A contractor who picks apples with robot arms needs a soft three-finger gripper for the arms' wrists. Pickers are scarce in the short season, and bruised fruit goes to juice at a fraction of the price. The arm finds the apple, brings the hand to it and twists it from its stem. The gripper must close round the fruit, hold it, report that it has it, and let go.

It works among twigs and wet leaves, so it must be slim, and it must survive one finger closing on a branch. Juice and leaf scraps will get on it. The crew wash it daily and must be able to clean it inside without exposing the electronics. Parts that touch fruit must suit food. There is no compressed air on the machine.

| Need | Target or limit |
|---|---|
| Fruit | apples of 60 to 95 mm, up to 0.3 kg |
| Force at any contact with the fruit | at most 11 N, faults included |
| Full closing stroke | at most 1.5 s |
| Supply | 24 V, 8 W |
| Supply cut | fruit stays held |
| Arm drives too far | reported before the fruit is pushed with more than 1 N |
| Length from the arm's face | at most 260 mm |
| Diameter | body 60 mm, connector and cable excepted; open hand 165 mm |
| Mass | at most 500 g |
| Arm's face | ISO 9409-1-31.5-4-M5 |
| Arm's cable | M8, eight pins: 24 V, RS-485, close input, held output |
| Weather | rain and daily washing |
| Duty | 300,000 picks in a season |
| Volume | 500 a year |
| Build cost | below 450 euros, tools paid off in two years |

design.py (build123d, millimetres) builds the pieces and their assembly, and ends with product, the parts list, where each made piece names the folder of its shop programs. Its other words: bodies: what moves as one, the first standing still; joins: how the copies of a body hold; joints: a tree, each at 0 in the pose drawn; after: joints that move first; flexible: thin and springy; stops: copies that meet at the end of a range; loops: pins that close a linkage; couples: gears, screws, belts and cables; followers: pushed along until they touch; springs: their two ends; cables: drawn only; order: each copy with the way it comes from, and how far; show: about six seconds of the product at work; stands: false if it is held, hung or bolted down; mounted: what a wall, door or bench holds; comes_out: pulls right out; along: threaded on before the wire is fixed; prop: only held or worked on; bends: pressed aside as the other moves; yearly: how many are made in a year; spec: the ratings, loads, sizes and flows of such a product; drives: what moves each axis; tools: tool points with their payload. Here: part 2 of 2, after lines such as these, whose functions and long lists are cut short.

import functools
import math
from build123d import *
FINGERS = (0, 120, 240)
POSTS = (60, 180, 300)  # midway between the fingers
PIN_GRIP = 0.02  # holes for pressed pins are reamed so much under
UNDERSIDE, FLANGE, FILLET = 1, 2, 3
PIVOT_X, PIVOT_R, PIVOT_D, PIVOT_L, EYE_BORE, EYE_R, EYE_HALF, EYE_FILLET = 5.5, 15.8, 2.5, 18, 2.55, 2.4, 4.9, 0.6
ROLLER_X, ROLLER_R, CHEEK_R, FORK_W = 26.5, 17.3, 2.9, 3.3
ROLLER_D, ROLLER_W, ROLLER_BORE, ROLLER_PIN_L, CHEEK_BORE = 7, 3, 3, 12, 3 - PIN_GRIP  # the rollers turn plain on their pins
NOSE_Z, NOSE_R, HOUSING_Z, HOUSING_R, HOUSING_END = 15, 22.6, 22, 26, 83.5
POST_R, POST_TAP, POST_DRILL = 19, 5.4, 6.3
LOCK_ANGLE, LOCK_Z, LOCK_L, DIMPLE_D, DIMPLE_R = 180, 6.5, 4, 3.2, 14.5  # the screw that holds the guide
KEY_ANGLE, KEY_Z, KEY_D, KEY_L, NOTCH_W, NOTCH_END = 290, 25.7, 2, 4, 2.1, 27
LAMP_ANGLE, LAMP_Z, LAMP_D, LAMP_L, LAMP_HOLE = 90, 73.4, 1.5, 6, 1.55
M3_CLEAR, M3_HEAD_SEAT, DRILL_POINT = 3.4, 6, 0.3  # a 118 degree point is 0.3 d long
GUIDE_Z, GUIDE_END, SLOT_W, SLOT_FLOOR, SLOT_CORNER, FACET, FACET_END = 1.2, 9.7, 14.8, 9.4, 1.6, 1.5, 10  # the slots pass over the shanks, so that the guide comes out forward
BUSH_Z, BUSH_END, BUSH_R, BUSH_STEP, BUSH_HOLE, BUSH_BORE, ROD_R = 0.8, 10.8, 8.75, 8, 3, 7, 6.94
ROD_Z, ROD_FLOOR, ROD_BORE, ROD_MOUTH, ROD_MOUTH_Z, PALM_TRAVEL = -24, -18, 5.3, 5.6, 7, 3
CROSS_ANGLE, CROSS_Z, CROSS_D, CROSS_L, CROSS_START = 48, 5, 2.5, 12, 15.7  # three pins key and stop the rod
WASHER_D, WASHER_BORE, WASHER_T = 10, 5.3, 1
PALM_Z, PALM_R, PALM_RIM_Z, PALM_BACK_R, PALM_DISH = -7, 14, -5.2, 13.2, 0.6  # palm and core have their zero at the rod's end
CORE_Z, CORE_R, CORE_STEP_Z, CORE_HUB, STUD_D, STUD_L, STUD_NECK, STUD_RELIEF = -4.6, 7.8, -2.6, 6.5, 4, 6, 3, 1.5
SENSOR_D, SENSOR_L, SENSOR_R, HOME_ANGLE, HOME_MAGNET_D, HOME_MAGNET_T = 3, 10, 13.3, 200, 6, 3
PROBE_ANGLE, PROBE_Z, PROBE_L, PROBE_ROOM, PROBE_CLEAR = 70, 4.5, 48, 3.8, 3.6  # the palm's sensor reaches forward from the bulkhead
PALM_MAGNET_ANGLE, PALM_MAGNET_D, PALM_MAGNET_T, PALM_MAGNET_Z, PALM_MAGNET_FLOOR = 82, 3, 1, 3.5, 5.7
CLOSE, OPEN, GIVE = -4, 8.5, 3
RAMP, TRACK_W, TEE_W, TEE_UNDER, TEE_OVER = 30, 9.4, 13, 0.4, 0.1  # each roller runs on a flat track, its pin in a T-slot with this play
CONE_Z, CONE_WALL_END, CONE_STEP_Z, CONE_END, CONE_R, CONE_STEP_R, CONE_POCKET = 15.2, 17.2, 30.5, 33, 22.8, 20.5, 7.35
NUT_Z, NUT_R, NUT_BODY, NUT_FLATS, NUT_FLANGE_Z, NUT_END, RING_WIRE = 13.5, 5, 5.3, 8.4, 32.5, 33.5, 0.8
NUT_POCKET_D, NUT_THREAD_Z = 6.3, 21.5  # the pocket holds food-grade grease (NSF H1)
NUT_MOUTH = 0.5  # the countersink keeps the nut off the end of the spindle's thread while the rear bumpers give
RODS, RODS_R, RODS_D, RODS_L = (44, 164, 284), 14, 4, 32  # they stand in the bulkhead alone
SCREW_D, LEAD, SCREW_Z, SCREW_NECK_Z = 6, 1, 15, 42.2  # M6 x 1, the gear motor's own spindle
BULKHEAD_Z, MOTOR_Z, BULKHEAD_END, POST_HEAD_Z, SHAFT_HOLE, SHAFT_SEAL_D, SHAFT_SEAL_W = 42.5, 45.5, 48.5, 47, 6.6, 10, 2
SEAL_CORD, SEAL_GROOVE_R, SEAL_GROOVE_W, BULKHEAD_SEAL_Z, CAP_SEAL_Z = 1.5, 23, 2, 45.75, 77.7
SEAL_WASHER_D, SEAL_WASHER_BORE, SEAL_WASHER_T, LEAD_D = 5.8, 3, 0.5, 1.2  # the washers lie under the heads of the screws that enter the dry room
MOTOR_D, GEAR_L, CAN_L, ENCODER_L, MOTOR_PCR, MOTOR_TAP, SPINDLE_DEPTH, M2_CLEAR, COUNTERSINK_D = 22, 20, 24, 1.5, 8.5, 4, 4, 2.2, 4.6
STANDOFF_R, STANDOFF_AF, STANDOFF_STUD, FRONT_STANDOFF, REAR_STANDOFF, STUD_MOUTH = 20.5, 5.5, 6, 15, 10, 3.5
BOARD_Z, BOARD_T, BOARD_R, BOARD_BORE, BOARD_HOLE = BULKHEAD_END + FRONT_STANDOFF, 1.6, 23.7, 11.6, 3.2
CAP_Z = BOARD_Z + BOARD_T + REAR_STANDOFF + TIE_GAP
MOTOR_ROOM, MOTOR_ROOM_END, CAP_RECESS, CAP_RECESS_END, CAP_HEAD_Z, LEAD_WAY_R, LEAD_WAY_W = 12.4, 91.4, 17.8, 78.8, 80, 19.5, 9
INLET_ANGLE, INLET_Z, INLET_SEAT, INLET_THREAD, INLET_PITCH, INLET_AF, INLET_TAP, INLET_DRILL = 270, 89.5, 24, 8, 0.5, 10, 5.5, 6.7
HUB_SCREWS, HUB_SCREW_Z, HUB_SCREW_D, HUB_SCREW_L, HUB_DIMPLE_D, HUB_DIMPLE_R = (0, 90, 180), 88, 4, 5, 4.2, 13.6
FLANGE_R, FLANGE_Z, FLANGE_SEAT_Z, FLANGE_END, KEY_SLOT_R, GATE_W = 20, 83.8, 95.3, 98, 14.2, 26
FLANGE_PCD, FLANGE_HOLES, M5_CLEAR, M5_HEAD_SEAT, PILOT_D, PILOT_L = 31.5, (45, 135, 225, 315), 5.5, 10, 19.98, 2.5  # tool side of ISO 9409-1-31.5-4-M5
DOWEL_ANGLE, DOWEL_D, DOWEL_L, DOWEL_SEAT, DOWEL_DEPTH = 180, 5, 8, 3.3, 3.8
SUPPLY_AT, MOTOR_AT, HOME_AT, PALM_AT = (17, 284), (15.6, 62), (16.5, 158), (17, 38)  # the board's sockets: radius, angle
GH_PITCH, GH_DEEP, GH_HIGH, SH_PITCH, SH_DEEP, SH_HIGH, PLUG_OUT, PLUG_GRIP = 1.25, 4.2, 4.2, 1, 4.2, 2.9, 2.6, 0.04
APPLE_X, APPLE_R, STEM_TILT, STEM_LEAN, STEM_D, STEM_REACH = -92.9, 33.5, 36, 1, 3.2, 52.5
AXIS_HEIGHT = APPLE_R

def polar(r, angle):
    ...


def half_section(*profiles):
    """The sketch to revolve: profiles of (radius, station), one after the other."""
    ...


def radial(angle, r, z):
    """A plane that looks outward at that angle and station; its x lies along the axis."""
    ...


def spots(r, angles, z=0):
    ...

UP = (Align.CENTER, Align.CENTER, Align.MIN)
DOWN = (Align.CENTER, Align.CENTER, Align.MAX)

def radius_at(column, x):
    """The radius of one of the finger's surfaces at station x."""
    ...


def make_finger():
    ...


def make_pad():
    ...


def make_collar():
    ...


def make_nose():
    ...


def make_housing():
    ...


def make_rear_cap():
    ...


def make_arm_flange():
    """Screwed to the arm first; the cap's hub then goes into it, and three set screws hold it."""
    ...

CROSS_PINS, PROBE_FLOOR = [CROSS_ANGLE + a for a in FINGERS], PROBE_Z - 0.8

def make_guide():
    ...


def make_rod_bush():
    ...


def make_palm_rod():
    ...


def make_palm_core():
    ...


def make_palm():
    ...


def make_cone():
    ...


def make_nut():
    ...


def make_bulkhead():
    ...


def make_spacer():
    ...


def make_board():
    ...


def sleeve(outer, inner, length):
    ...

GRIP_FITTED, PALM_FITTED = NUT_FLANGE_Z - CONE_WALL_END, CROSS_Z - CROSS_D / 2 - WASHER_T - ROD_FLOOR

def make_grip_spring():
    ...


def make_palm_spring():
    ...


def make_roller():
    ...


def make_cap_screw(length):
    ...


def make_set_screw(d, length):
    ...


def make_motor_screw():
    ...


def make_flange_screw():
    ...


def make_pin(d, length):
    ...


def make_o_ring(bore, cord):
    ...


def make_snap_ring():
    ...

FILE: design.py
def make_shaft_seal():
    """A steel-cased ring whose lip looks toward the wet room."""
    rim, lip = SHAFT_SEAL_D / 2 + PIN_GRIP, SCREW_D / 2
    with BuildPart() as seal:
        revolve(half_section([(rim, 0), (rim, SHAFT_SEAL_W, 0.2), (lip + 0.5, SHAFT_SEAL_W), (lip, 0.7), (lip, 0.3), (lip + 0.5, 0.3), (lip + 1, 1.3),
                              (rim - 0.6, 1.3), (rim - 0.6, 0)]), Axis.Z)
    return seal.part


def make_standoff(length):
    with BuildPart() as standoff:
        with BuildSketch():
            RegularPolygon(STANDOFF_AF / 2, 6, major_radius=False, rotation=30)
        extrude(amount=length)
        Cylinder(1.5, STANDOFF_STUD, align=DOWN)
        with Locations((0, 0, length)):
            Cylinder(1.5, STANDOFF_STUD, align=DOWN, mode=Mode.SUBTRACT)
    return standoff.part


def make_gearbox():
    with BuildPart() as box:
        Cylinder(MOTOR_D / 2, GEAR_L, align=UP)
        chamfer(box.edges().filter_by(GeomType.CIRCLE), 0.4)
        Cylinder(SCREW_D / 2 + 0.05, SPINDLE_DEPTH, align=UP, mode=Mode.SUBTRACT)
        with Locations(*spots(MOTOR_PCR, POSTS)):
            Cylinder(1, MOTOR_TAP, align=UP, mode=Mode.SUBTRACT)
    return box.part


def make_motor():
    with BuildPart() as motor:
        Cylinder(MOTOR_D / 2, CAN_L, align=UP)
        chamfer(motor.edges().filter_by(GeomType.CIRCLE), 0.5)
    return motor.part


def make_encoder():
    with BuildPart() as encoder:
        Cylinder(MOTOR_D / 2 - 1.5, ENCODER_L, align=UP)
        fillet(encoder.edges().sort_by(Axis.Z)[-1], 0.6)
    return encoder.part


def make_lead_screw():
    with BuildPart() as screw:
        revolve(half_section([(0, SCREW_Z), (SCREW_D / 2, SCREW_Z, 0.7), (SCREW_D / 2, MOTOR_Z + SPINDLE_DEPTH), (0, MOTOR_Z + SPINDLE_DEPTH)]), Axis.Z)
    return screw.part


def make_inlet():
    """M8 A-coded plug with eight pins, screwed in from the front."""
    with BuildPart() as inlet:
        with BuildSketch():
            RegularPolygon(INLET_AF / 2, 6, major_radius=False, rotation=30)
        extrude(amount=2.5)
        Cylinder(INLET_THREAD / 2, INLET_SEAT - LEAD_WAY_R, align=DOWN)
        Cylinder(4, 9.5, align=UP)
        with Locations((0, 0, 3)):
            Cylinder(3, 7, align=UP, mode=Mode.SUBTRACT)
            with Locations((0, 0), *[polar(1.8, 360 * k / 7) for k in range(7)]):
                Cylinder(0.3, 5, align=UP)
    return inlet.part


def make_socket(ways, pitch, deep, high, side=False):
    """A shrouded, keyed header on the board. Its ways lie along y; the plug comes from above, or along x."""
    with BuildPart() as socket:
        Box(deep, pitch * (ways - 1) + (3 if side else 4.5), high, align=UP)
        add(make_plug(ways, pitch, deep, high, side, grip=0), mode=Mode.SUBTRACT)
    return socket.part


def make_plug(ways, pitch, deep, high, side=False, grip=PLUG_GRIP):
    wall, wide = 0.5, pitch * (ways + 1) + grip
    with BuildPart() as plug:
        with Locations((wall + PLUG_OUT / 2 - 0.25, 0, wall) if side else (0, 0, 1)):
            Box(*((deep + PLUG_OUT - 2 * wall, wide, high - 2 * wall) if side else (deep - 2 * wall, wide, high - 1 + PLUG_OUT)), align=UP)
        with Locations((deep / 2, 0, high - wall) if side else (deep / 2 - wall, 0, high)):  # key
            Box(*((deep, 1.2, 2 * wall) if side else (2 * wall, 2.4, high)))
    return plug.part


def make_light_pipe():
    with BuildPart() as pipe:
        Cylinder(LAMP_D / 2, LAMP_L, align=DOWN)
        split(bisect_by=Plane((0, 0, LAMP_D / 2 - LAMP_L + 0.2), z_dir=(-1, 0, 1)))  # the facet that gathers the lamp's light
    return pipe.part


def make_apple():
    with BuildPart() as apple:
        with BuildSketch(Plane.XZ):
            with BuildLine():
                skin = CenterArc((0, 0), APPLE_R, -72, 144)
                for end, way in ((1, 1), (0, -1)):
                    Spline(skin @ end, (0.1 * APPLE_R, way * 0.92 * APPLE_R), (0, way * 0.88 * APPLE_R), tangents=[way * (skin % end), (-1, -way * 0.6)])
                Line((0, 0.88 * APPLE_R), (0, -0.88 * APPLE_R))
            make_face()
        revolve(axis=Axis.Z)
        Cylinder(STEM_D / 2, STEM_REACH, align=UP)
    return apple.part


# ---------------------------------------------------------------- places
AXIS = Plane((0, 0, AXIS_HEIGHT), x_dir=(0, 0, 1), z_dir=(1, 0, 0)).location
FLIP = Rot(180, 0, 0)


def at(z, r=0, angle=0):
    """On the axis or beside it, looking toward the arm."""
    return AXIS * Rot(0, 0, angle) * Pos(r, 0, z)


def outward(z, r, angle):
    return AXIS * radial(angle, r, z).location


def finger_at(angle):
    return Pos(0, 0, AXIS_HEIGHT) * Rot(angle, 0, 0)


def across(angle, x, r, length):
    """A pin or roller that lies across a finger."""
    return finger_at(angle) * Pos(x, length / 2, r) * Rot(90, 0, 0)


def point(z, r=0, angle=0):
    return tuple(at(z, r, angle).position)


def way(along, out=0, angle=0, round_=0):
    x, y = polar(1, angle)
    return tuple(Vector(along, -out * y - round_ * x, out * x - round_ * y).normalized())


GH_8, GH_6, SH_3 = (8, GH_PITCH, GH_DEEP, GH_HIGH), (6, GH_PITCH, GH_DEEP, GH_HIGH), (3, SH_PITCH, SH_DEEP, SH_HIGH, True)
SUPPLY_PLACE, MOTOR_PLACE = at(BOARD_Z + BOARD_T, *SUPPLY_AT), at(BOARD_Z + BOARD_T, *MOTOR_AT)
SENSOR_PLACES = [at(BOARD_Z, *HOME_AT) * Rot(0, 0, -90) * FLIP, at(BOARD_Z, *PALM_AT) * Rot(0, 0, 90) * FLIP]
ENCODER_Z = MOTOR_Z + GEAR_L + CAN_L
FRONT_BUMPER, REAR_BUMPER = (2 * BUSH_STEP, 1.5), (3.5, 1)


def set_screw_at(z, dimple_r, angle, d, length):
    """A set screw whose flat point bears in a drilled dimple."""
    return outward(z, dimple_r + 0.76 * DRILL_POINT * d + length, angle)


if __name__ == "__main__":
    finger, pad, roller = make_finger(), make_pad(), make_roller()
    pivot_pin, roller_pin, cross_pin = make_pin(PIVOT_D, PIVOT_L), make_pin(ROLLER_BORE, ROLLER_PIN_L), make_pin(CROSS_D, CROSS_L)
    guide_rod, rear_bumper, spacer = make_pin(RODS_D, RODS_L), make_o_ring(*REAR_BUMPER), make_spacer()
    post_screw, cap_screw, motor_screw, flange_screw = make_cap_screw(30), make_cap_screw(10), make_motor_screw(), make_flange_screw()
    front_standoff, rear_standoff, hub_screw = make_standoff(FRONT_STANDOFF), make_standoff(REAR_STANDOFF), make_set_screw(HUB_SCREW_D, HUB_SCREW_L)
    seal, seal_washer = make_o_ring(2 * SEAL_GROOVE_R, SEAL_CORD), sleeve(SEAL_WASHER_D, SEAL_WASHER_BORE, SEAL_WASHER_T)
    sensor_socket, sensor_plug = make_socket(*SH_3), make_plug(*SH_3)
    assembly = Compound(children=[
        AXIS * make_collar(),  # Collar-1
        AXIS * make_nose(),  # Nose-1
        AXIS * make_housing(),  # Housing-1
        AXIS * make_rear_cap(),  # Rear cap-1
        *[finger_at(a) * finger for a in FINGERS],  # Finger
        *[finger_at(a) * pad for a in FINGERS],  # Pad
        *[across(a, PIVOT_X, PIVOT_R, PIVOT_L) * pivot_pin for a in FINGERS],  # Pivot pin
        *[across(a, ROLLER_X, ROLLER_R, ROLLER_W) * roller for a in FINGERS],  # Roller
        *[across(a, ROLLER_X, ROLLER_R, ROLLER_PIN_L) * roller_pin for a in FINGERS],  # Roller pin
        AXIS * make_guide(),  # Guide-1
        set_screw_at(LOCK_Z, DIMPLE_R, LOCK_ANGLE, 3, LOCK_L) * make_set_screw(3, LOCK_L),  # Collar screw-1
        at(0, 0, CROSS_ANGLE) * make_rod_bush(),  # Rod bush-1
        at(0, 0, CROSS_ANGLE) * make_palm_rod(),  # Palm rod-1
        at(ROD_Z) * make_palm_core(),  # Palm core-1
        at(ROD_Z) * make_palm(),  # Palm-1
        at(ROD_FLOOR) * make_palm_spring(),  # Palm spring-1
        at(ROD_FLOOR + PALM_FITTED) * sleeve(WASHER_D, WASHER_BORE, WASHER_T),  # Spring washer-1
        *[outward(CROSS_Z, CROSS_START - CROSS_L, a) * cross_pin for a in CROSS_PINS],  # Cross pin
        outward(PALM_MAGNET_Z, PALM_MAGNET_FLOOR, PALM_MAGNET_ANGLE) * make_pin(PALM_MAGNET_D, PALM_MAGNET_T),  # Palm magnet-1
        at(PROBE_Z, SENSOR_R, PROBE_ANGLE) * make_pin(SENSOR_D, PROBE_L),  # Palm sensor-1
        at(GUIDE_END + FRONT_BUMPER[1] / 2) * make_o_ring(*FRONT_BUMPER),  # Front bumper-1
        AXIS * make_cone(),  # Cone-1
        at(CONE_END - HOME_MAGNET_T, SENSOR_R, HOME_ANGLE) * make_pin(HOME_MAGNET_D, HOME_MAGNET_T),  # Home magnet-1
        at(CONE_WALL_END) * make_grip_spring(),  # Grip spring-1
        AXIS * make_nut(),  # Nut-1
        at(CONE_Z - RING_WIRE / 2) * make_snap_ring(),  # Snap ring-1
        AXIS * make_lead_screw(),  # Lead screw-1
        AXIS * make_bulkhead(),  # Bulkhead-1
        at(BULKHEAD_Z) * make_shaft_seal(),  # Shaft seal-1
        *[at(BULKHEAD_Z - REAR_BUMPER[1] / 2, RODS_R, a) * rear_bumper for a in RODS],  # Rear bumper
        *[at(BULKHEAD_END - RODS_L, RODS_R, a) * guide_rod for a in RODS],  # Guide rod
        *[at(0, POST_R, a) * spacer for a in POSTS],  # Spacer
        *[at(POST_HEAD_Z + SEAL_WASHER_T, POST_R, a) * post_screw for a in POSTS],  # Bulkhead screw
        at(BULKHEAD_Z, SENSOR_R, HOME_ANGLE) * make_pin(SENSOR_D, SENSOR_L),  # Home sensor-1
        at(MOTOR_Z) * make_gearbox(),  # Gearbox-1
        at(MOTOR_Z + GEAR_L) * make_motor(),  # Motor-1
        at(ENCODER_Z) * make_encoder(),  # Encoder-1
        *[at(BULKHEAD_Z, MOTOR_PCR, a) * FLIP * motor_screw for a in POSTS],  # Motor screw
        *[at(z) * seal for z in (BULKHEAD_SEAL_Z, CAP_SEAL_Z)],  # Housing seal
        *[at(BULKHEAD_END, STANDOFF_R, a) * front_standoff for a in FINGERS],  # Front standoff
        *[at(BOARD_Z + BOARD_T, STANDOFF_R, a) * rear_standoff for a in FINGERS],  # Rear standoff
        at(BOARD_Z) * make_board(),  # Board-1
        SUPPLY_PLACE * make_socket(*GH_8),  # Supply socket-1
        SUPPLY_PLACE * make_plug(*GH_8),  # Supply plug-1
        MOTOR_PLACE * make_socket(*GH_6),  # Motor socket-1
        MOTOR_PLACE * make_plug(*GH_6),  # Motor plug-1
        *[place * sensor_socket for place in SENSOR_PLACES],  # Sensor socket
        *[place * sensor_plug for place in SENSOR_PLACES],  # Sensor plug
        outward(INLET_Z, INLET_SEAT, INLET_ANGLE) * make_inlet(),  # Connector-1
        outward(LAMP_Z, HOUSING_R, LAMP_ANGLE) * make_light_pipe(),  # Light pipe-1
        outward(KEY_Z, HOUSING_R - 0.2 - KEY_L, KEY_ANGLE) * make_pin(KEY_D, KEY_L),  # Key pin-1
        *[at(CAP_HEAD_Z + SEAL_WASHER_T, STANDOFF_R, a) * cap_screw for a in FINGERS],  # Cap screw
        *[at(z, r, a) * seal_washer for z, r, angles in ((POST_HEAD_Z, POST_R, POSTS), (CAP_HEAD_Z, STANDOFF_R, FINGERS)) for a in angles],  # Sealing washer
        AXIS * make_arm_flange(),  # Arm flange-1
        at(FLANGE_END - DOWEL_SEAT, FLANGE_PCD / 2, DOWEL_ANGLE) * make_pin(DOWEL_D, DOWEL_L),  # Flange dowel-1
        *[at(FLANGE_SEAT_Z, FLANGE_PCD / 2, a) * FLIP * flange_screw for a in FLANGE_HOLES],  # Flange screw
        *[set_screw_at(HUB_SCREW_Z, HUB_DIMPLE_R, a, HUB_SCREW_D, HUB_SCREW_L) * hub_screw for a in HUB_SCREWS],  # Hub screw
        Pos(APPLE_X, 0, AXIS_HEIGHT) * Rot(STEM_TILT, -STEM_LEAN, 0) * make_apple(),  # Apple-1
    ])


def copies(name, count=3):
    return [f"{name}-{k + 1}" for k in range(count)]


def thread(male, d, pitch, start, end, x=0, y=0):
    return {"male": male, "d": d, "pitch": pitch, "from": [x, y, start], "to": [x, y, end]}


def standoff_entry(length):
    return {"bought": f"male-female hexagon standoff M3 x {length} + 6, 5.5 across flats, brass", "material": "brass", "finish": "brass", "grams": round(0.22 * length, 1),
            "threads": [thread(True, 3, 0.5, 0, -STANDOFF_STUD), thread(False, 3, 0.5, length, length - STANDOFF_STUD)]}


def swing(travel):
    slope, arm = math.radians(RAMP), math.hypot(ROLLER_X - PIVOT_X, ROLLER_R - PIVOT_R)
    lean = slope - math.atan2(ROLLER_R - PIVOT_R, ROLLER_X - PIVOT_X)
    return math.degrees(math.asin(math.sin(lean) + travel * math.sin(slope) / arm) - lean)


def plug_end(place, offset=0):
    return tuple((place * Pos(0, offset, GH_HIGH + PLUG_OUT)).position)


def side_plug_end(place):
    return tuple((place * Pos(SH_DEEP / 2 + PLUG_OUT - 0.25, 0, SH_HIGH / 2)).position)


def inlet_wire(k):
    """One of the connector's eight leads, from its pin to its way in the supply plug."""
    x, y = polar(1.8, 360 * k / 7) if k < 7 else (0, 0)
    start = outward(INLET_Z, LEAD_WAY_R, INLET_ANGLE) * Pos(x, y, 0)
    bends = [outward(z, LEAD_WAY_R - 2.8 - x / 2, INLET_ANGLE) * Pos(0, y, 0) for z in (INLET_Z - 3 + x / 2, CAP_RECESS_END)]
    return {"d": 0.7, "finish": ("white", "brown", "green", "yellow", "grey", "pink", "blue", "red")[k] + " plastic", "through": [
        ["frame", tuple(start.position), way(0, -1, INLET_ANGLE)], *[["frame", tuple(bend.position), way(-1)] for bend in bends],
        ["frame", plug_end(SUPPLY_PLACE, (k - 3.5) * GH_PITCH), way(-1)]]}


def hall_entry(length):
    return {"bought": f"linear Hall sensor 3 x {length}, sealed stainless probe, 3.3 V, 3 mA, analogue output, with lead", "material": "stainless steel",
            "finish": "stainless steel", "grams": round(0.035 * length, 1)}


def finger_step(k, angle):
    """A finger comes out forward: it tips about its roller until the eye has left the window, and slides down its T-slot."""
    down = way(-polar(1, RAMP)[0], -polar(1, RAMP)[1], angle)
    return {"put": [f"@finger {k}"], "turn": {"at": point(ROLLER_X, ROLLER_R, angle), "axis": way(0, 0, angle, 1), "angle": 8},
            "path": [[12.6 * v for v in down], [-32, 0, 0]]}


GEAR_MOTOR = ("planetary gear motor 22 mm with stainless lead screw M6 x 1 x 30 and thrust bearings for 300 N, short coreless can, 24 V, 6.6:1, "
              "1300 rpm free, 0.04 N m at 0.26 A, with magnetic encoder")
FORWARD, BACK = way(-1), way(1)
AWAY, AT_PALM = 80, round(APPLE_X + APPLE_R - (ROD_Z + PALM_Z + PALM_DISH), 1)  # the fruit, ahead of its seat

product = {
    "name": "Soft three-finger fruit gripper",
    "yearly": 500,
    "pieces": {
        "Collar": {"folder": "collar", "material": "aluminium 6061-T6", "finish": "#2c2d31 anodised aluminium"},
        "Nose": {"folder": "nose", "material": "aluminium 6061-T6", "finish": "#1668c0 anodised aluminium"},
        "Housing": {"folder": "housing", "material": "aluminium 6061-T6", "finish": "#0b0b0e anodised aluminium"},
        "Rear cap": {"folder": "rear_cap", "material": "aluminium 6061-T6", "finish": "#0b0b0e anodised aluminium"},
        "Arm flange": {"folder": "arm_flange", "material": "aluminium 6061-T6", "finish": "#0b0b0e anodised aluminium"},
        # A food grade that takes up no water (9.5 GPa, 135 MPa). A finger gives 0.46 mm/N at the pad; its root bears 28 MPa in the set grip,
        # and 112 MPa if it alone meets a branch and takes the drive's whole 90 N
        "Finger": {"folder": "finger", "material": "PBT-GF30", "finish": "#ecce58 plastic"},
        "Pad": {"folder": "pad", "material": "TPE", "finish": "#dd7c78 plastic"},  # 50 Shore A, a food grade that bonds to polyester
        "Guide": {"folder": "guide", "material": "aluminium 6061-T6", "finish": "#1668c0 anodised aluminium"},
        "Rod bush": {"folder": "rod_bush", "material": "PTFE", "finish": "#c08a6e plastic"},  # bronze-filled; it runs dry
        "Palm rod": {"folder": "palm_rod", "material": "aluminium 6061-T6", "finish": "aluminium", "threads": [thread(False, STUD_D, 0.7, ROD_Z, ROD_FLOOR)]},
        "Palm core": {"folder": "palm_core", "material": "aluminium 6061-T6", "finish": "aluminium", "threads": [thread(True, STUD_D, 0.7, STUD_RELIEF, STUD_L)]},
        "Palm": {"folder": "palm", "material": "TPE", "finish": "#8c8e99 plastic"},  # 30 Shore A
        "Cone": {"folder": "cone", "material": "aluminium 7075-T6", "finish": "aluminium"},
        "Nut": {"folder": "nut", "material": "phosphor bronze", "finish": "bronze", "threads": [thread(False, SCREW_D, LEAD, NUT_THREAD_Z, NUT_END - NUT_MOUTH)]},
        "Bulkhead": {"folder": "bulkhead", "material": "aluminium 6061-T6", "finish": "anodised aluminium"},
        "Spacer": {"folder": "spacer", "material": "aluminium 6061-T6", "finish": "anodised aluminium"},
        "Grip spring": {"folder": "grip_spring", "material": "stainless spring steel 301", "finish": "stainless steel"},
        "Palm spring": {"folder": "palm_spring", "material": "stainless spring steel 301", "finish": "stainless steel"},
        "Board": {"folder": "board", "material": "FR4", "finish": "green plastic"},
        "Pivot pin": {"bought": "ISO2338 2.5x18", "finish": "stainless steel"},
        "Roller": {"folder": "roller", "material": "phosphor bronze", "finish": "bronze"},
        "Roller pin": {"bought": "ISO2338 3x12", "finish": "stainless steel"},
        "Collar screw": {"bought": "ISO4026 M3x4", "finish": "stainless steel"},
        "Spring washer": {"bought": "ISO7089 M5", "finish": "stainless steel"},
        "Cross pin": {"bought": "ISO2338 2.5x12", "finish": "stainless steel"},
        "Key pin": {"bought": "ISO2338 2x4", "finish": "stainless steel"},
        "Guide rod": {"bought": "ISO2338 4x32", "finish": "stainless steel"},
        "Palm magnet": {"bought": "MAGNET 3x1"},
        "Home magnet": {"bought": "MAGNET 6x3"},
        "Palm sensor": hall_entry(PROBE_L),
        "Home sensor": hall_entry(SENSOR_L),
        "Front bumper": {"bought": "ORING 16x1.5", "material": "rubber NBR"},
        "Rear bumper": {"bought": "ORING 3.5x1", "material": "rubber NBR"},
        "Housing seal": {"bought": "ORING 46x1.5", "material": "rubber NBR"},
        "Shaft seal": {"bought": "lip seal G 6 x 10 x 2, NBR", "material": "rubber NBR", "finish": "black rubber", "grams": 0.2},
        "Sealing washer": {"bought": "flat sealing ring M3, 3 x 5.8 x 0.5, soft aluminium", "material": "aluminium 1050", "finish": "aluminium", "grams": 0.03},
        "Snap ring": {"bought": "round wire snap ring DIN 7993 A10, on a shaft 10, wire 0.8", "material": "stainless spring steel 301", "finish": "stainless steel", "grams": 0.1, "flexible": True},
        "Bulkhead screw": {"bought": "ISO4762 M3x30", "finish": "stainless steel"},
        "Motor screw": {"bought": "ISO10642 M2x6", "finish": "stainless steel"},
        "Cap screw": {"bought": "ISO4762 M3x10", "finish": "stainless steel"},
        "Flange dowel": {"bought": "ISO2338 5x8", "finish": "stainless steel"},
        "Flange screw": {"bought": "ISO7380 M5x8", "finish": "stainless steel"},
        "Hub screw": {"bought": "ISO4026 M4x5", "finish": "stainless steel"},
        "Gearbox": {"bought": GEAR_MOTOR, "material": "steel", "finish": "steel", "grams": 36,
                    "threads": [thread(False, 2, 0.4, 0, MOTOR_TAP, *polar(MOTOR_PCR, a)) for a in POSTS]},
        "Motor": {"bought": GEAR_MOTOR, "material": "steel", "finish": "grey zinc steel", "grams": 46},
        "Encoder": {"bought": GEAR_MOTOR, "material": "plastic", "finish": "black plastic", "grams": 2},
        "Lead screw": {"bought": GEAR_MOTOR, "material": "stainless steel", "finish": "stainless steel", "grams": 6.5, "threads": [thread(True, SCREW_D, LEAD, SCREW_Z, SCREW_NECK_Z)]},
        "Front standoff": standoff_entry(FRONT_STANDOFF),
        "Rear standoff": standoff_entry(REAR_STANDOFF),
        "Supply socket": {"bought": "JST GH header BM08B-GHS-TBT, 8 ways, 50 V 1 A", "material": "PA9T", "finish": "white plastic", "grams": 0.3},
        "Supply plug": {"bought": "JST GH plug GHR-08V-S, 8 ways, 50 V 1 A", "material": "PBT", "finish": "white plastic", "grams": 0.2},
        "Motor socket": {"bought": "JST GH header BM06B-GHS-TBT, 6 ways, 50 V 1 A", "material": "PA9T", "finish": "white plastic", "grams": 0.2},
        "Motor plug": {"bought": "JST GH plug GHR-06V-S, 6 ways, 50 V 1 A", "material": "PBT", "finish": "white plastic", "grams": 0.2},
        "Sensor socket": {"bought": "JST SH header SM03B-SRSS-TB, 3 ways, 50 V 1 A", "material": "PA9T", "finish": "white plastic", "grams": 0.1},
        "Sensor plug": {"bought": "JST SH plug SHR-03V-S, 3 ways, 50 V 1 A", "material": "PBT", "finish": "white plastic", "grams": 0.1},
        "Connector": {"bought": "circular connector M8 A, 8 pins, male, panel, front mount M8 x 0.5, with leads, 30 V, 1.5 A, IP67", "material": "brass, nickel plated",
                      "finish": "nickel", "grams": 5, "threads": [thread(True, INLET_THREAD, INLET_PITCH, 0, LEAD_WAY_R - INLET_SEAT)]},
        "Light pipe": {"bought": "light pipe 1.5 x 6, right angle", "material": "PC", "finish": "#2a50ff plastic", "grams": 0.02},
        "Apple": {"bought": "apple, 67 mm", "material": "fruit", "finish": "white plastic", "grams": 128, "prop": True},
    },
    "bodies": {
        "frame": ["Arm flange-1"],
        "screw": ["Lead screw-1"],
        "nut": ["Nut-1", "Snap ring-1"],
        "cone": ["Cone-1", "Home magnet-1"],
        **{f"finger {k}": [f"Finger-{k}", f"Pad-{k}", f"Roller-{k}", f"Roller pin-{k}"] for k in (1, 2, 3)},
        "palm": ["Palm rod-1", "Palm core-1", "Palm-1", "Palm magnet-1"],
        "fruit": ["Apple-1"],
    },
    # Every fixed thread is set with medium threadlocker, which also seals the bulkhead's tapped holes, countersinks and pressed pieces; threads are not listed
    "joins": [
        *[join for k in (1, 2, 3) for join in (
            [f"Pad-{k}", f"Finger-{k}", "overmould"], [f"Roller pin-{k}", f"Finger-{k}", "press"],
            [f"Guide rod-{k}", "Bulkhead-1", "press"], [f"Rear bumper-{k}", f"Guide rod-{k}", "press"], [f"Spacer-{k}", "Bulkhead-1", "press"],
            [f"Pivot pin-{k}", "Collar-1", "press"], [f"Cross pin-{k}", "Guide-1", "press"])],
        *[join for k in (1, 2) for join in ([f"Sensor socket-{k}", "Board-1", "solder"], [f"Sensor plug-{k}", f"Sensor socket-{k}", "press"])],
        ["Palm-1", "Palm core-1", "overmould"], ["Rod bush-1", "Guide-1", "press"], ["Shaft seal-1", "Bulkhead-1", "press"], ["Key pin-1", "Nose-1", "press"],
        ["Palm magnet-1", "Palm rod-1", "glue"], ["Home magnet-1", "Cone-1", "glue"], ["Palm sensor-1", "Bulkhead-1", "glue"], ["Home sensor-1", "Bulkhead-1", "glue"],
        ["Front bumper-1", "Guide-1", "glue"], ["Light pipe-1", "Housing-1", "glue"], ["Flange dowel-1", "Arm flange-1", "press"],
        ["Supply socket-1", "Board-1", "solder"], ["Motor socket-1", "Board-1", "solder"],
        ["Supply plug-1", "Supply socket-1", "press"], ["Motor plug-1", "Motor socket-1", "press"],
    ],
    "joints": [
        {"name": "grip", "type": "slide", "on": "frame", "moves": "nut", "at": point(NUT_END), "axis": BACK, "range": [CLOSE - GIVE, OPEN], "after": {"fruit": AWAY}},
        {"name": "screw", "type": "hinge", "on": "frame", "moves": "screw", "at": point(MOTOR_Z), "axis": BACK},
        {"name": "give", "type": "slide", "on": "nut", "moves": "cone", "at": point(CONE_Z), "axis": BACK, "range": [0, GIVE]},
        *[{"name": f"finger {k + 1}", "type": "hinge", "on": "frame", "moves": f"finger {k + 1}", "at": point(PIVOT_X, PIVOT_R, a), "axis": way(0, 0, a, -1),
           "range": [round(swing(CLOSE) - 0.05, 1), round(swing(OPEN) + 0.05, 1)]} for k, a in enumerate(FINGERS)],
        {"name": "palm", "type": "slide", "on": "frame", "moves": "palm", "at": point(CROSS_Z), "axis": BACK, "range": [0, PALM_TRAVEL]},
        # The fruit is free, and the arm brings the hand to it
        {"name": "fruit", "type": "slide", "on": "frame", "moves": "fruit", "at": point(APPLE_X), "axis": FORWARD, "range": [AT_PALM - PALM_TRAVEL, AWAY], "comes_out": True,
         "after": {"grip": OPEN, "palm": PALM_TRAVEL}},
    ],
    "stops": [
        {"joint": "grip", "at": CLOSE - GIVE, "between": ["Cone-1", "Front bumper-1"]}, {"joint": "grip", "at": OPEN, "between": ["Cone-1", "Rear bumper-1"]},
        {"joint": "give", "at": 0, "between": ["Cone-1", "Snap ring-1"]}, {"joint": "give", "at": GIVE, "between": ["Cone-1", "Nut-1"]},
        {"joint": "palm", "at": 0, "between": ["Palm rod-1", "Cross pin-1"]}, {"joint": "palm", "at": PALM_TRAVEL, "between": ["Palm rod-1", "Cross pin-1"]},
    ],
    "couples": [{"follows": "screw", "drive": "grip", "ratio": -360 / LEAD, "between": ["Lead screw-1", "Nut-1"]}],
    "loops": [{"between": ["cone", f"finger {k + 1}"], "type": "slot", "at": point(ROLLER_X, ROLLER_R, a), "axis": way(0, 0, a, -1), "along": way(*polar(1, RAMP), a)}
              for k, a in enumerate(FINGERS)],
    "followers": [{"joint": "give", "between": ["Cone-1", "Front bumper-1"], "toward": -1}],
    "bends": [["Palm-1", f"Finger-{k}"] for k in (1, 2, 3)],
    "springs": [
        {"copy": "Grip spring-1", "from": ["cone", point(CONE_WALL_END)], "to": ["nut", point(NUT_FLANGE_Z)]},
        {"copy": "Palm spring-1", "from": ["palm", point(ROD_FLOOR)], "to": ["frame", point(ROD_FLOOR + PALM_FITTED)]},
    ],
    # No brake: the screw's lead angle is 3.4 degrees and its friction angle 6.6 at 0.1, so it locks itself down to a friction of 0.052
    "drives": [{"joint": "grip", "by": ["Motor-1", "Lead screw-1"], "rated": 80, "peak": 90, "speed": 15, "brake": False}],
    # The arm brings the tool point to the fruit's centre and commands the closing; the palm doesn't start it. The palm is a buffer that tells of an over-run,
    # and on its signal the arm backs off (26 mm for a 73 mm fruit) before it closes the hand
    "tools": [{"on": "Palm-1", "at": point(APPLE_X), "payload_kg": 0.3}],

    # 24 V, 0.35 A: from the arm, through its stop circuit, on two pairs of the M8 connector's pins and the supply plug to the 1 A fuse, diode and board.
    # Motor, 0.26 A rated and limited to 0.3 A (90 N): DRV8870 bridge on 24 V, by the six-way ribbon and the motor plug. The encoder tells where the nut is, the
    # home sensor where the cone is: the controller stops at 1.2 mm of give (7.6 to 8.7 N a pad), and reports a held fruit if the cone is then short of its bumper.
    # 3.3 V, 30 mA: the board's regulator, for the controller, the RS-485 port, the lamp, the encoder (same ribbon) and both Hall sensors (own leads).
    # A stop takes the 24 V away; the screw stays where it is, and the grip spring keeps the fruit held.
    "cables": [
        *[inlet_wire(k) for k in range(8)],
        {"d": 0.9, "finish": "grey plastic", "through": [
            ["frame", point(ENCODER_Z + ENCODER_L / 2, MOTOR_D / 2 - 1.5, INLET_ANGLE), way(0, 1, INLET_ANGLE)],
            *[["frame", point(z, 12.6, INLET_ANGLE), FORWARD] for z in (ENCODER_Z - 2.5, CAP_HEAD_Z)],
            *[["frame", point(CAP_Z + 1.3, 13.2, a), way(0, 0, a, 1)] for a in (290, 330, 10, 42)],
            ["frame", plug_end(MOTOR_PLACE), FORWARD]]},
        {"d": LEAD_D, "finish": "black rubber", "through": [
            ["frame", point(BULKHEAD_Z + SENSOR_L, SENSOR_R, HOME_ANGLE), BACK], ["frame", point(BOARD_Z - 7, 13.6, 182), way(0, 0, 182, -1)],
            ["frame", point(BOARD_Z - 9, 14, 145), way(0, 0, 145, -1)], ["frame", point(BOARD_Z - 5.3, 15, 128), BACK],
            ["frame", side_plug_end(SENSOR_PLACES[0]), way(0, 0, HOME_AT[1], 1)]]},
        {"d": LEAD_D, "finish": "black rubber", "through": [
            ["frame", point(PROBE_Z + PROBE_L, SENSOR_R, PROBE_ANGLE), BACK], ["frame", side_plug_end(SENSOR_PLACES[1]), way(0, 0, PALM_AT[1], -1)]]},
    ],
    "order": [
        *[{"group": f"finger {k}", "steps": [
            {"put": [f"Finger-{k}"]}, {"put": [f"Pad-{k}"], "from": way(0, -1, a), "travel": 12}, {"put": [f"Roller-{k}"], "from": BACK, "travel": 10},
            {"put": [f"Roller pin-{k}"], "from": way(0, 0, a, 1), "travel": 12}]} for k, a in zip((1, 2, 3), FINGERS)],
        {"group": "rod", "steps": [
            {"put": ["Palm rod-1"]}, {"put": ["Palm magnet-1"], "from": way(0, 1, PALM_MAGNET_ANGLE), "travel": 5},
            {"put": ["Palm spring-1"], "from": BACK, "travel": 30}, {"put": ["Spring washer-1"], "from": BACK, "travel": 10}]},
        {"group": "guide", "steps": [
            {"put": ["Guide-1"]}, {"put": ["Rod bush-1"], "from": BACK, "travel": 12}, {"put": ["Front bumper-1"], "from": BACK, "travel": 6},
            {"put": ["@rod"], "from": FORWARD, "travel": 12}, *[{"put": [f"Cross pin-{k + 1}"], "from": way(0, 1, a), "travel": 14} for k, a in enumerate(CROSS_PINS)]]},
        {"group": "palm", "steps": [{"put": ["Palm core-1"]}, {"put": ["Palm-1"], "from": FORWARD, "travel": 8}]},
        {"group": "cone", "steps": [
            {"put": ["Cone-1"]}, {"put": ["Home magnet-1"], "from": BACK, "travel": 5}, {"put": ["Grip spring-1"], "from": BACK, "travel": 20},
            {"put": ["Nut-1"], "from": BACK, "travel": 25}, {"put": ["Snap ring-1"], "from": FORWARD, "travel": 4}]},
        {"group": "drive", "steps": [
            {"put": ["Bulkhead-1"]}, {"put": ["Shaft seal-1"], "from": FORWARD, "travel": 4}, {"put": copies("Guide rod"), "from": FORWARD, "travel": 8},
            {"put": copies("Spacer"), "from": FORWARD, "travel": 5}, {"put": copies("Rear bumper"), "from": FORWARD, "travel": 28},
            {"put": ["Home sensor-1"], "from": BACK, "travel": 8}, {"put": ["Palm sensor-1"], "from": BACK, "travel": 46},
            {"put": ["Housing seal-1"], "from": BACK, "travel": 10}, {"put": ["Gearbox-1", "Motor-1", "Encoder-1", "Lead screw-1"], "from": BACK, "travel": 40},
            {"put": copies("Motor screw"), "from": FORWARD, "travel": 8}, {"put": ["@cone"], "from": FORWARD, "travel": 32},
            {"put": copies("Front standoff"), "from": BACK, "travel": 8}]},
        {"group": "board", "steps": [
            {"put": ["Board-1"]}, {"put": ["Supply socket-1", "Motor socket-1"], "from": BACK, "travel": 5}, {"put": copies("Sensor socket", 2), "from": FORWARD, "travel": 5}]},
        {"group": "housing", "steps": [{"put": ["Housing-1"]}, {"put": ["Light pipe-1"], "from": way(0, 1, LAMP_ANGLE), "travel": 8}]},
        {"group": "cap", "steps": [
            {"put": ["Rear cap-1"]}, {"put": ["Connector-1"], "from": way(0, 1, INLET_ANGLE), "travel": 8}, {"put": ["Housing seal-2"], "from": FORWARD, "travel": 6}]},
        {"group": "flange", "steps": [
            {"put": ["Arm flange-1"]}, {"put": ["Flange dowel-1"], "from": BACK, "travel": 5}, {"put": copies("Flange screw", 4), "from": FORWARD, "travel": 22}]},
        {"put": ["Collar-1"]},
        {"put": ["Nose-1"], "from": BACK, "travel": 10},
        {"put": ["Key pin-1"], "from": way(0, 1, KEY_ANGLE), "travel": 6},
        {"put": ["@drive"], "from": BACK, "travel": 30},
        {"put": copies("Sealing washer"), "from": BACK, "travel": 6},
        {"put": copies("Bulkhead screw"), "from": BACK, "travel": 34},
        {"put": ["@board"], "from": BACK, "travel": 36},
        {"put": copies("Rear standoff"), "from": BACK, "travel": 8},
        *[{"put": [f"Sensor plug-{k}"], "path": [[4.5 * v for v in way(0, 0, a, turn)], [3 * v for v in FORWARD], [14 * v for v in way(0, 1, a)]]} for k, a, turn in ((1, HOME_AT[1], -1), (2, PALM_AT[1], 1))],
        {"put": ["Motor plug-1"], "from": BACK, "travel": 6},
        {"put": ["@housing"], "from": BACK, "travel": 76},
        {"put": ["Supply plug-1"], "from": BACK, "travel": 16},
        {"put": ["@cap"], "from": BACK, "travel": 22},
        {"put": copies("Sealing washer", 6)[3:], "from": BACK, "travel": 18},
        {"put": copies("Cap screw"), "from": BACK, "travel": 28},
        *[step for k, a in zip((1, 2, 3), FINGERS) for step in (finger_step(k, a), {"put": [f"Pivot pin-{k}"], "from": way(0, 0, a, -1), "travel": 22})],
        {"put": ["@guide"], "from": FORWARD, "travel": 145},
        {"put": ["Collar screw-1"], "from": way(0, 1, LOCK_ANGLE), "travel": 6},
        {"put": ["@palm"], "from": FORWARD, "travel": 120},
        {"put": ["@flange"], "from": BACK, "travel": 14},
        *[{"put": [f"Hub screw-{k + 1}"], "from": way(0, 1, a), "travel": 7} for k, a in enumerate(HUB_SCREWS)],
        {"put": ["Apple-1"], "from": FORWARD, "travel": AWAY},
    ],
    "show": [
        {"move": {"grip": OPEN}, "seconds": 0.6}, {"move": {"fruit": AT_PALM}, "seconds": 0.4}, {"move": {"fruit": AT_PALM - PALM_TRAVEL, "palm": PALM_TRAVEL}, "seconds": 0.2},
        {"move": {"fruit": AT_PALM, "palm": 0}, "seconds": 0.2}, {"move": {"fruit": AWAY}, "seconds": 0.8},
        {"move": {"grip": CLOSE}, "seconds": 0.9}, {"move": {"grip": OPEN}, "seconds": 0.9}, {"move": {"fruit": 0}, "seconds": 0.8}, {"move": {"grip": 0}, "seconds": 0.7},
    ],
    "spec": {
        "grams": 385,
        "volts": 24, "watts": 8,
        "work": [{"drive": "grip", "by": "motor", "out": "finger 1", "travel": 19, "newtons": 800, "rated": 80}],
        "loads": [{"on": f"Finger-{k + 1}", "newtons": 10, "way": way(0, 1, a), "at": point(APPLE_X, radius_at(FLANGE, APPLE_X), a)} for k, a in enumerate(FINGERS)],
        "mates": [["Arm flange-1", f"PCD {FLANGE_PCD}"]],
    },
    "stands": False,
    "mounted": ["Arm flange-1", *copies("Flange screw", 4)],
}
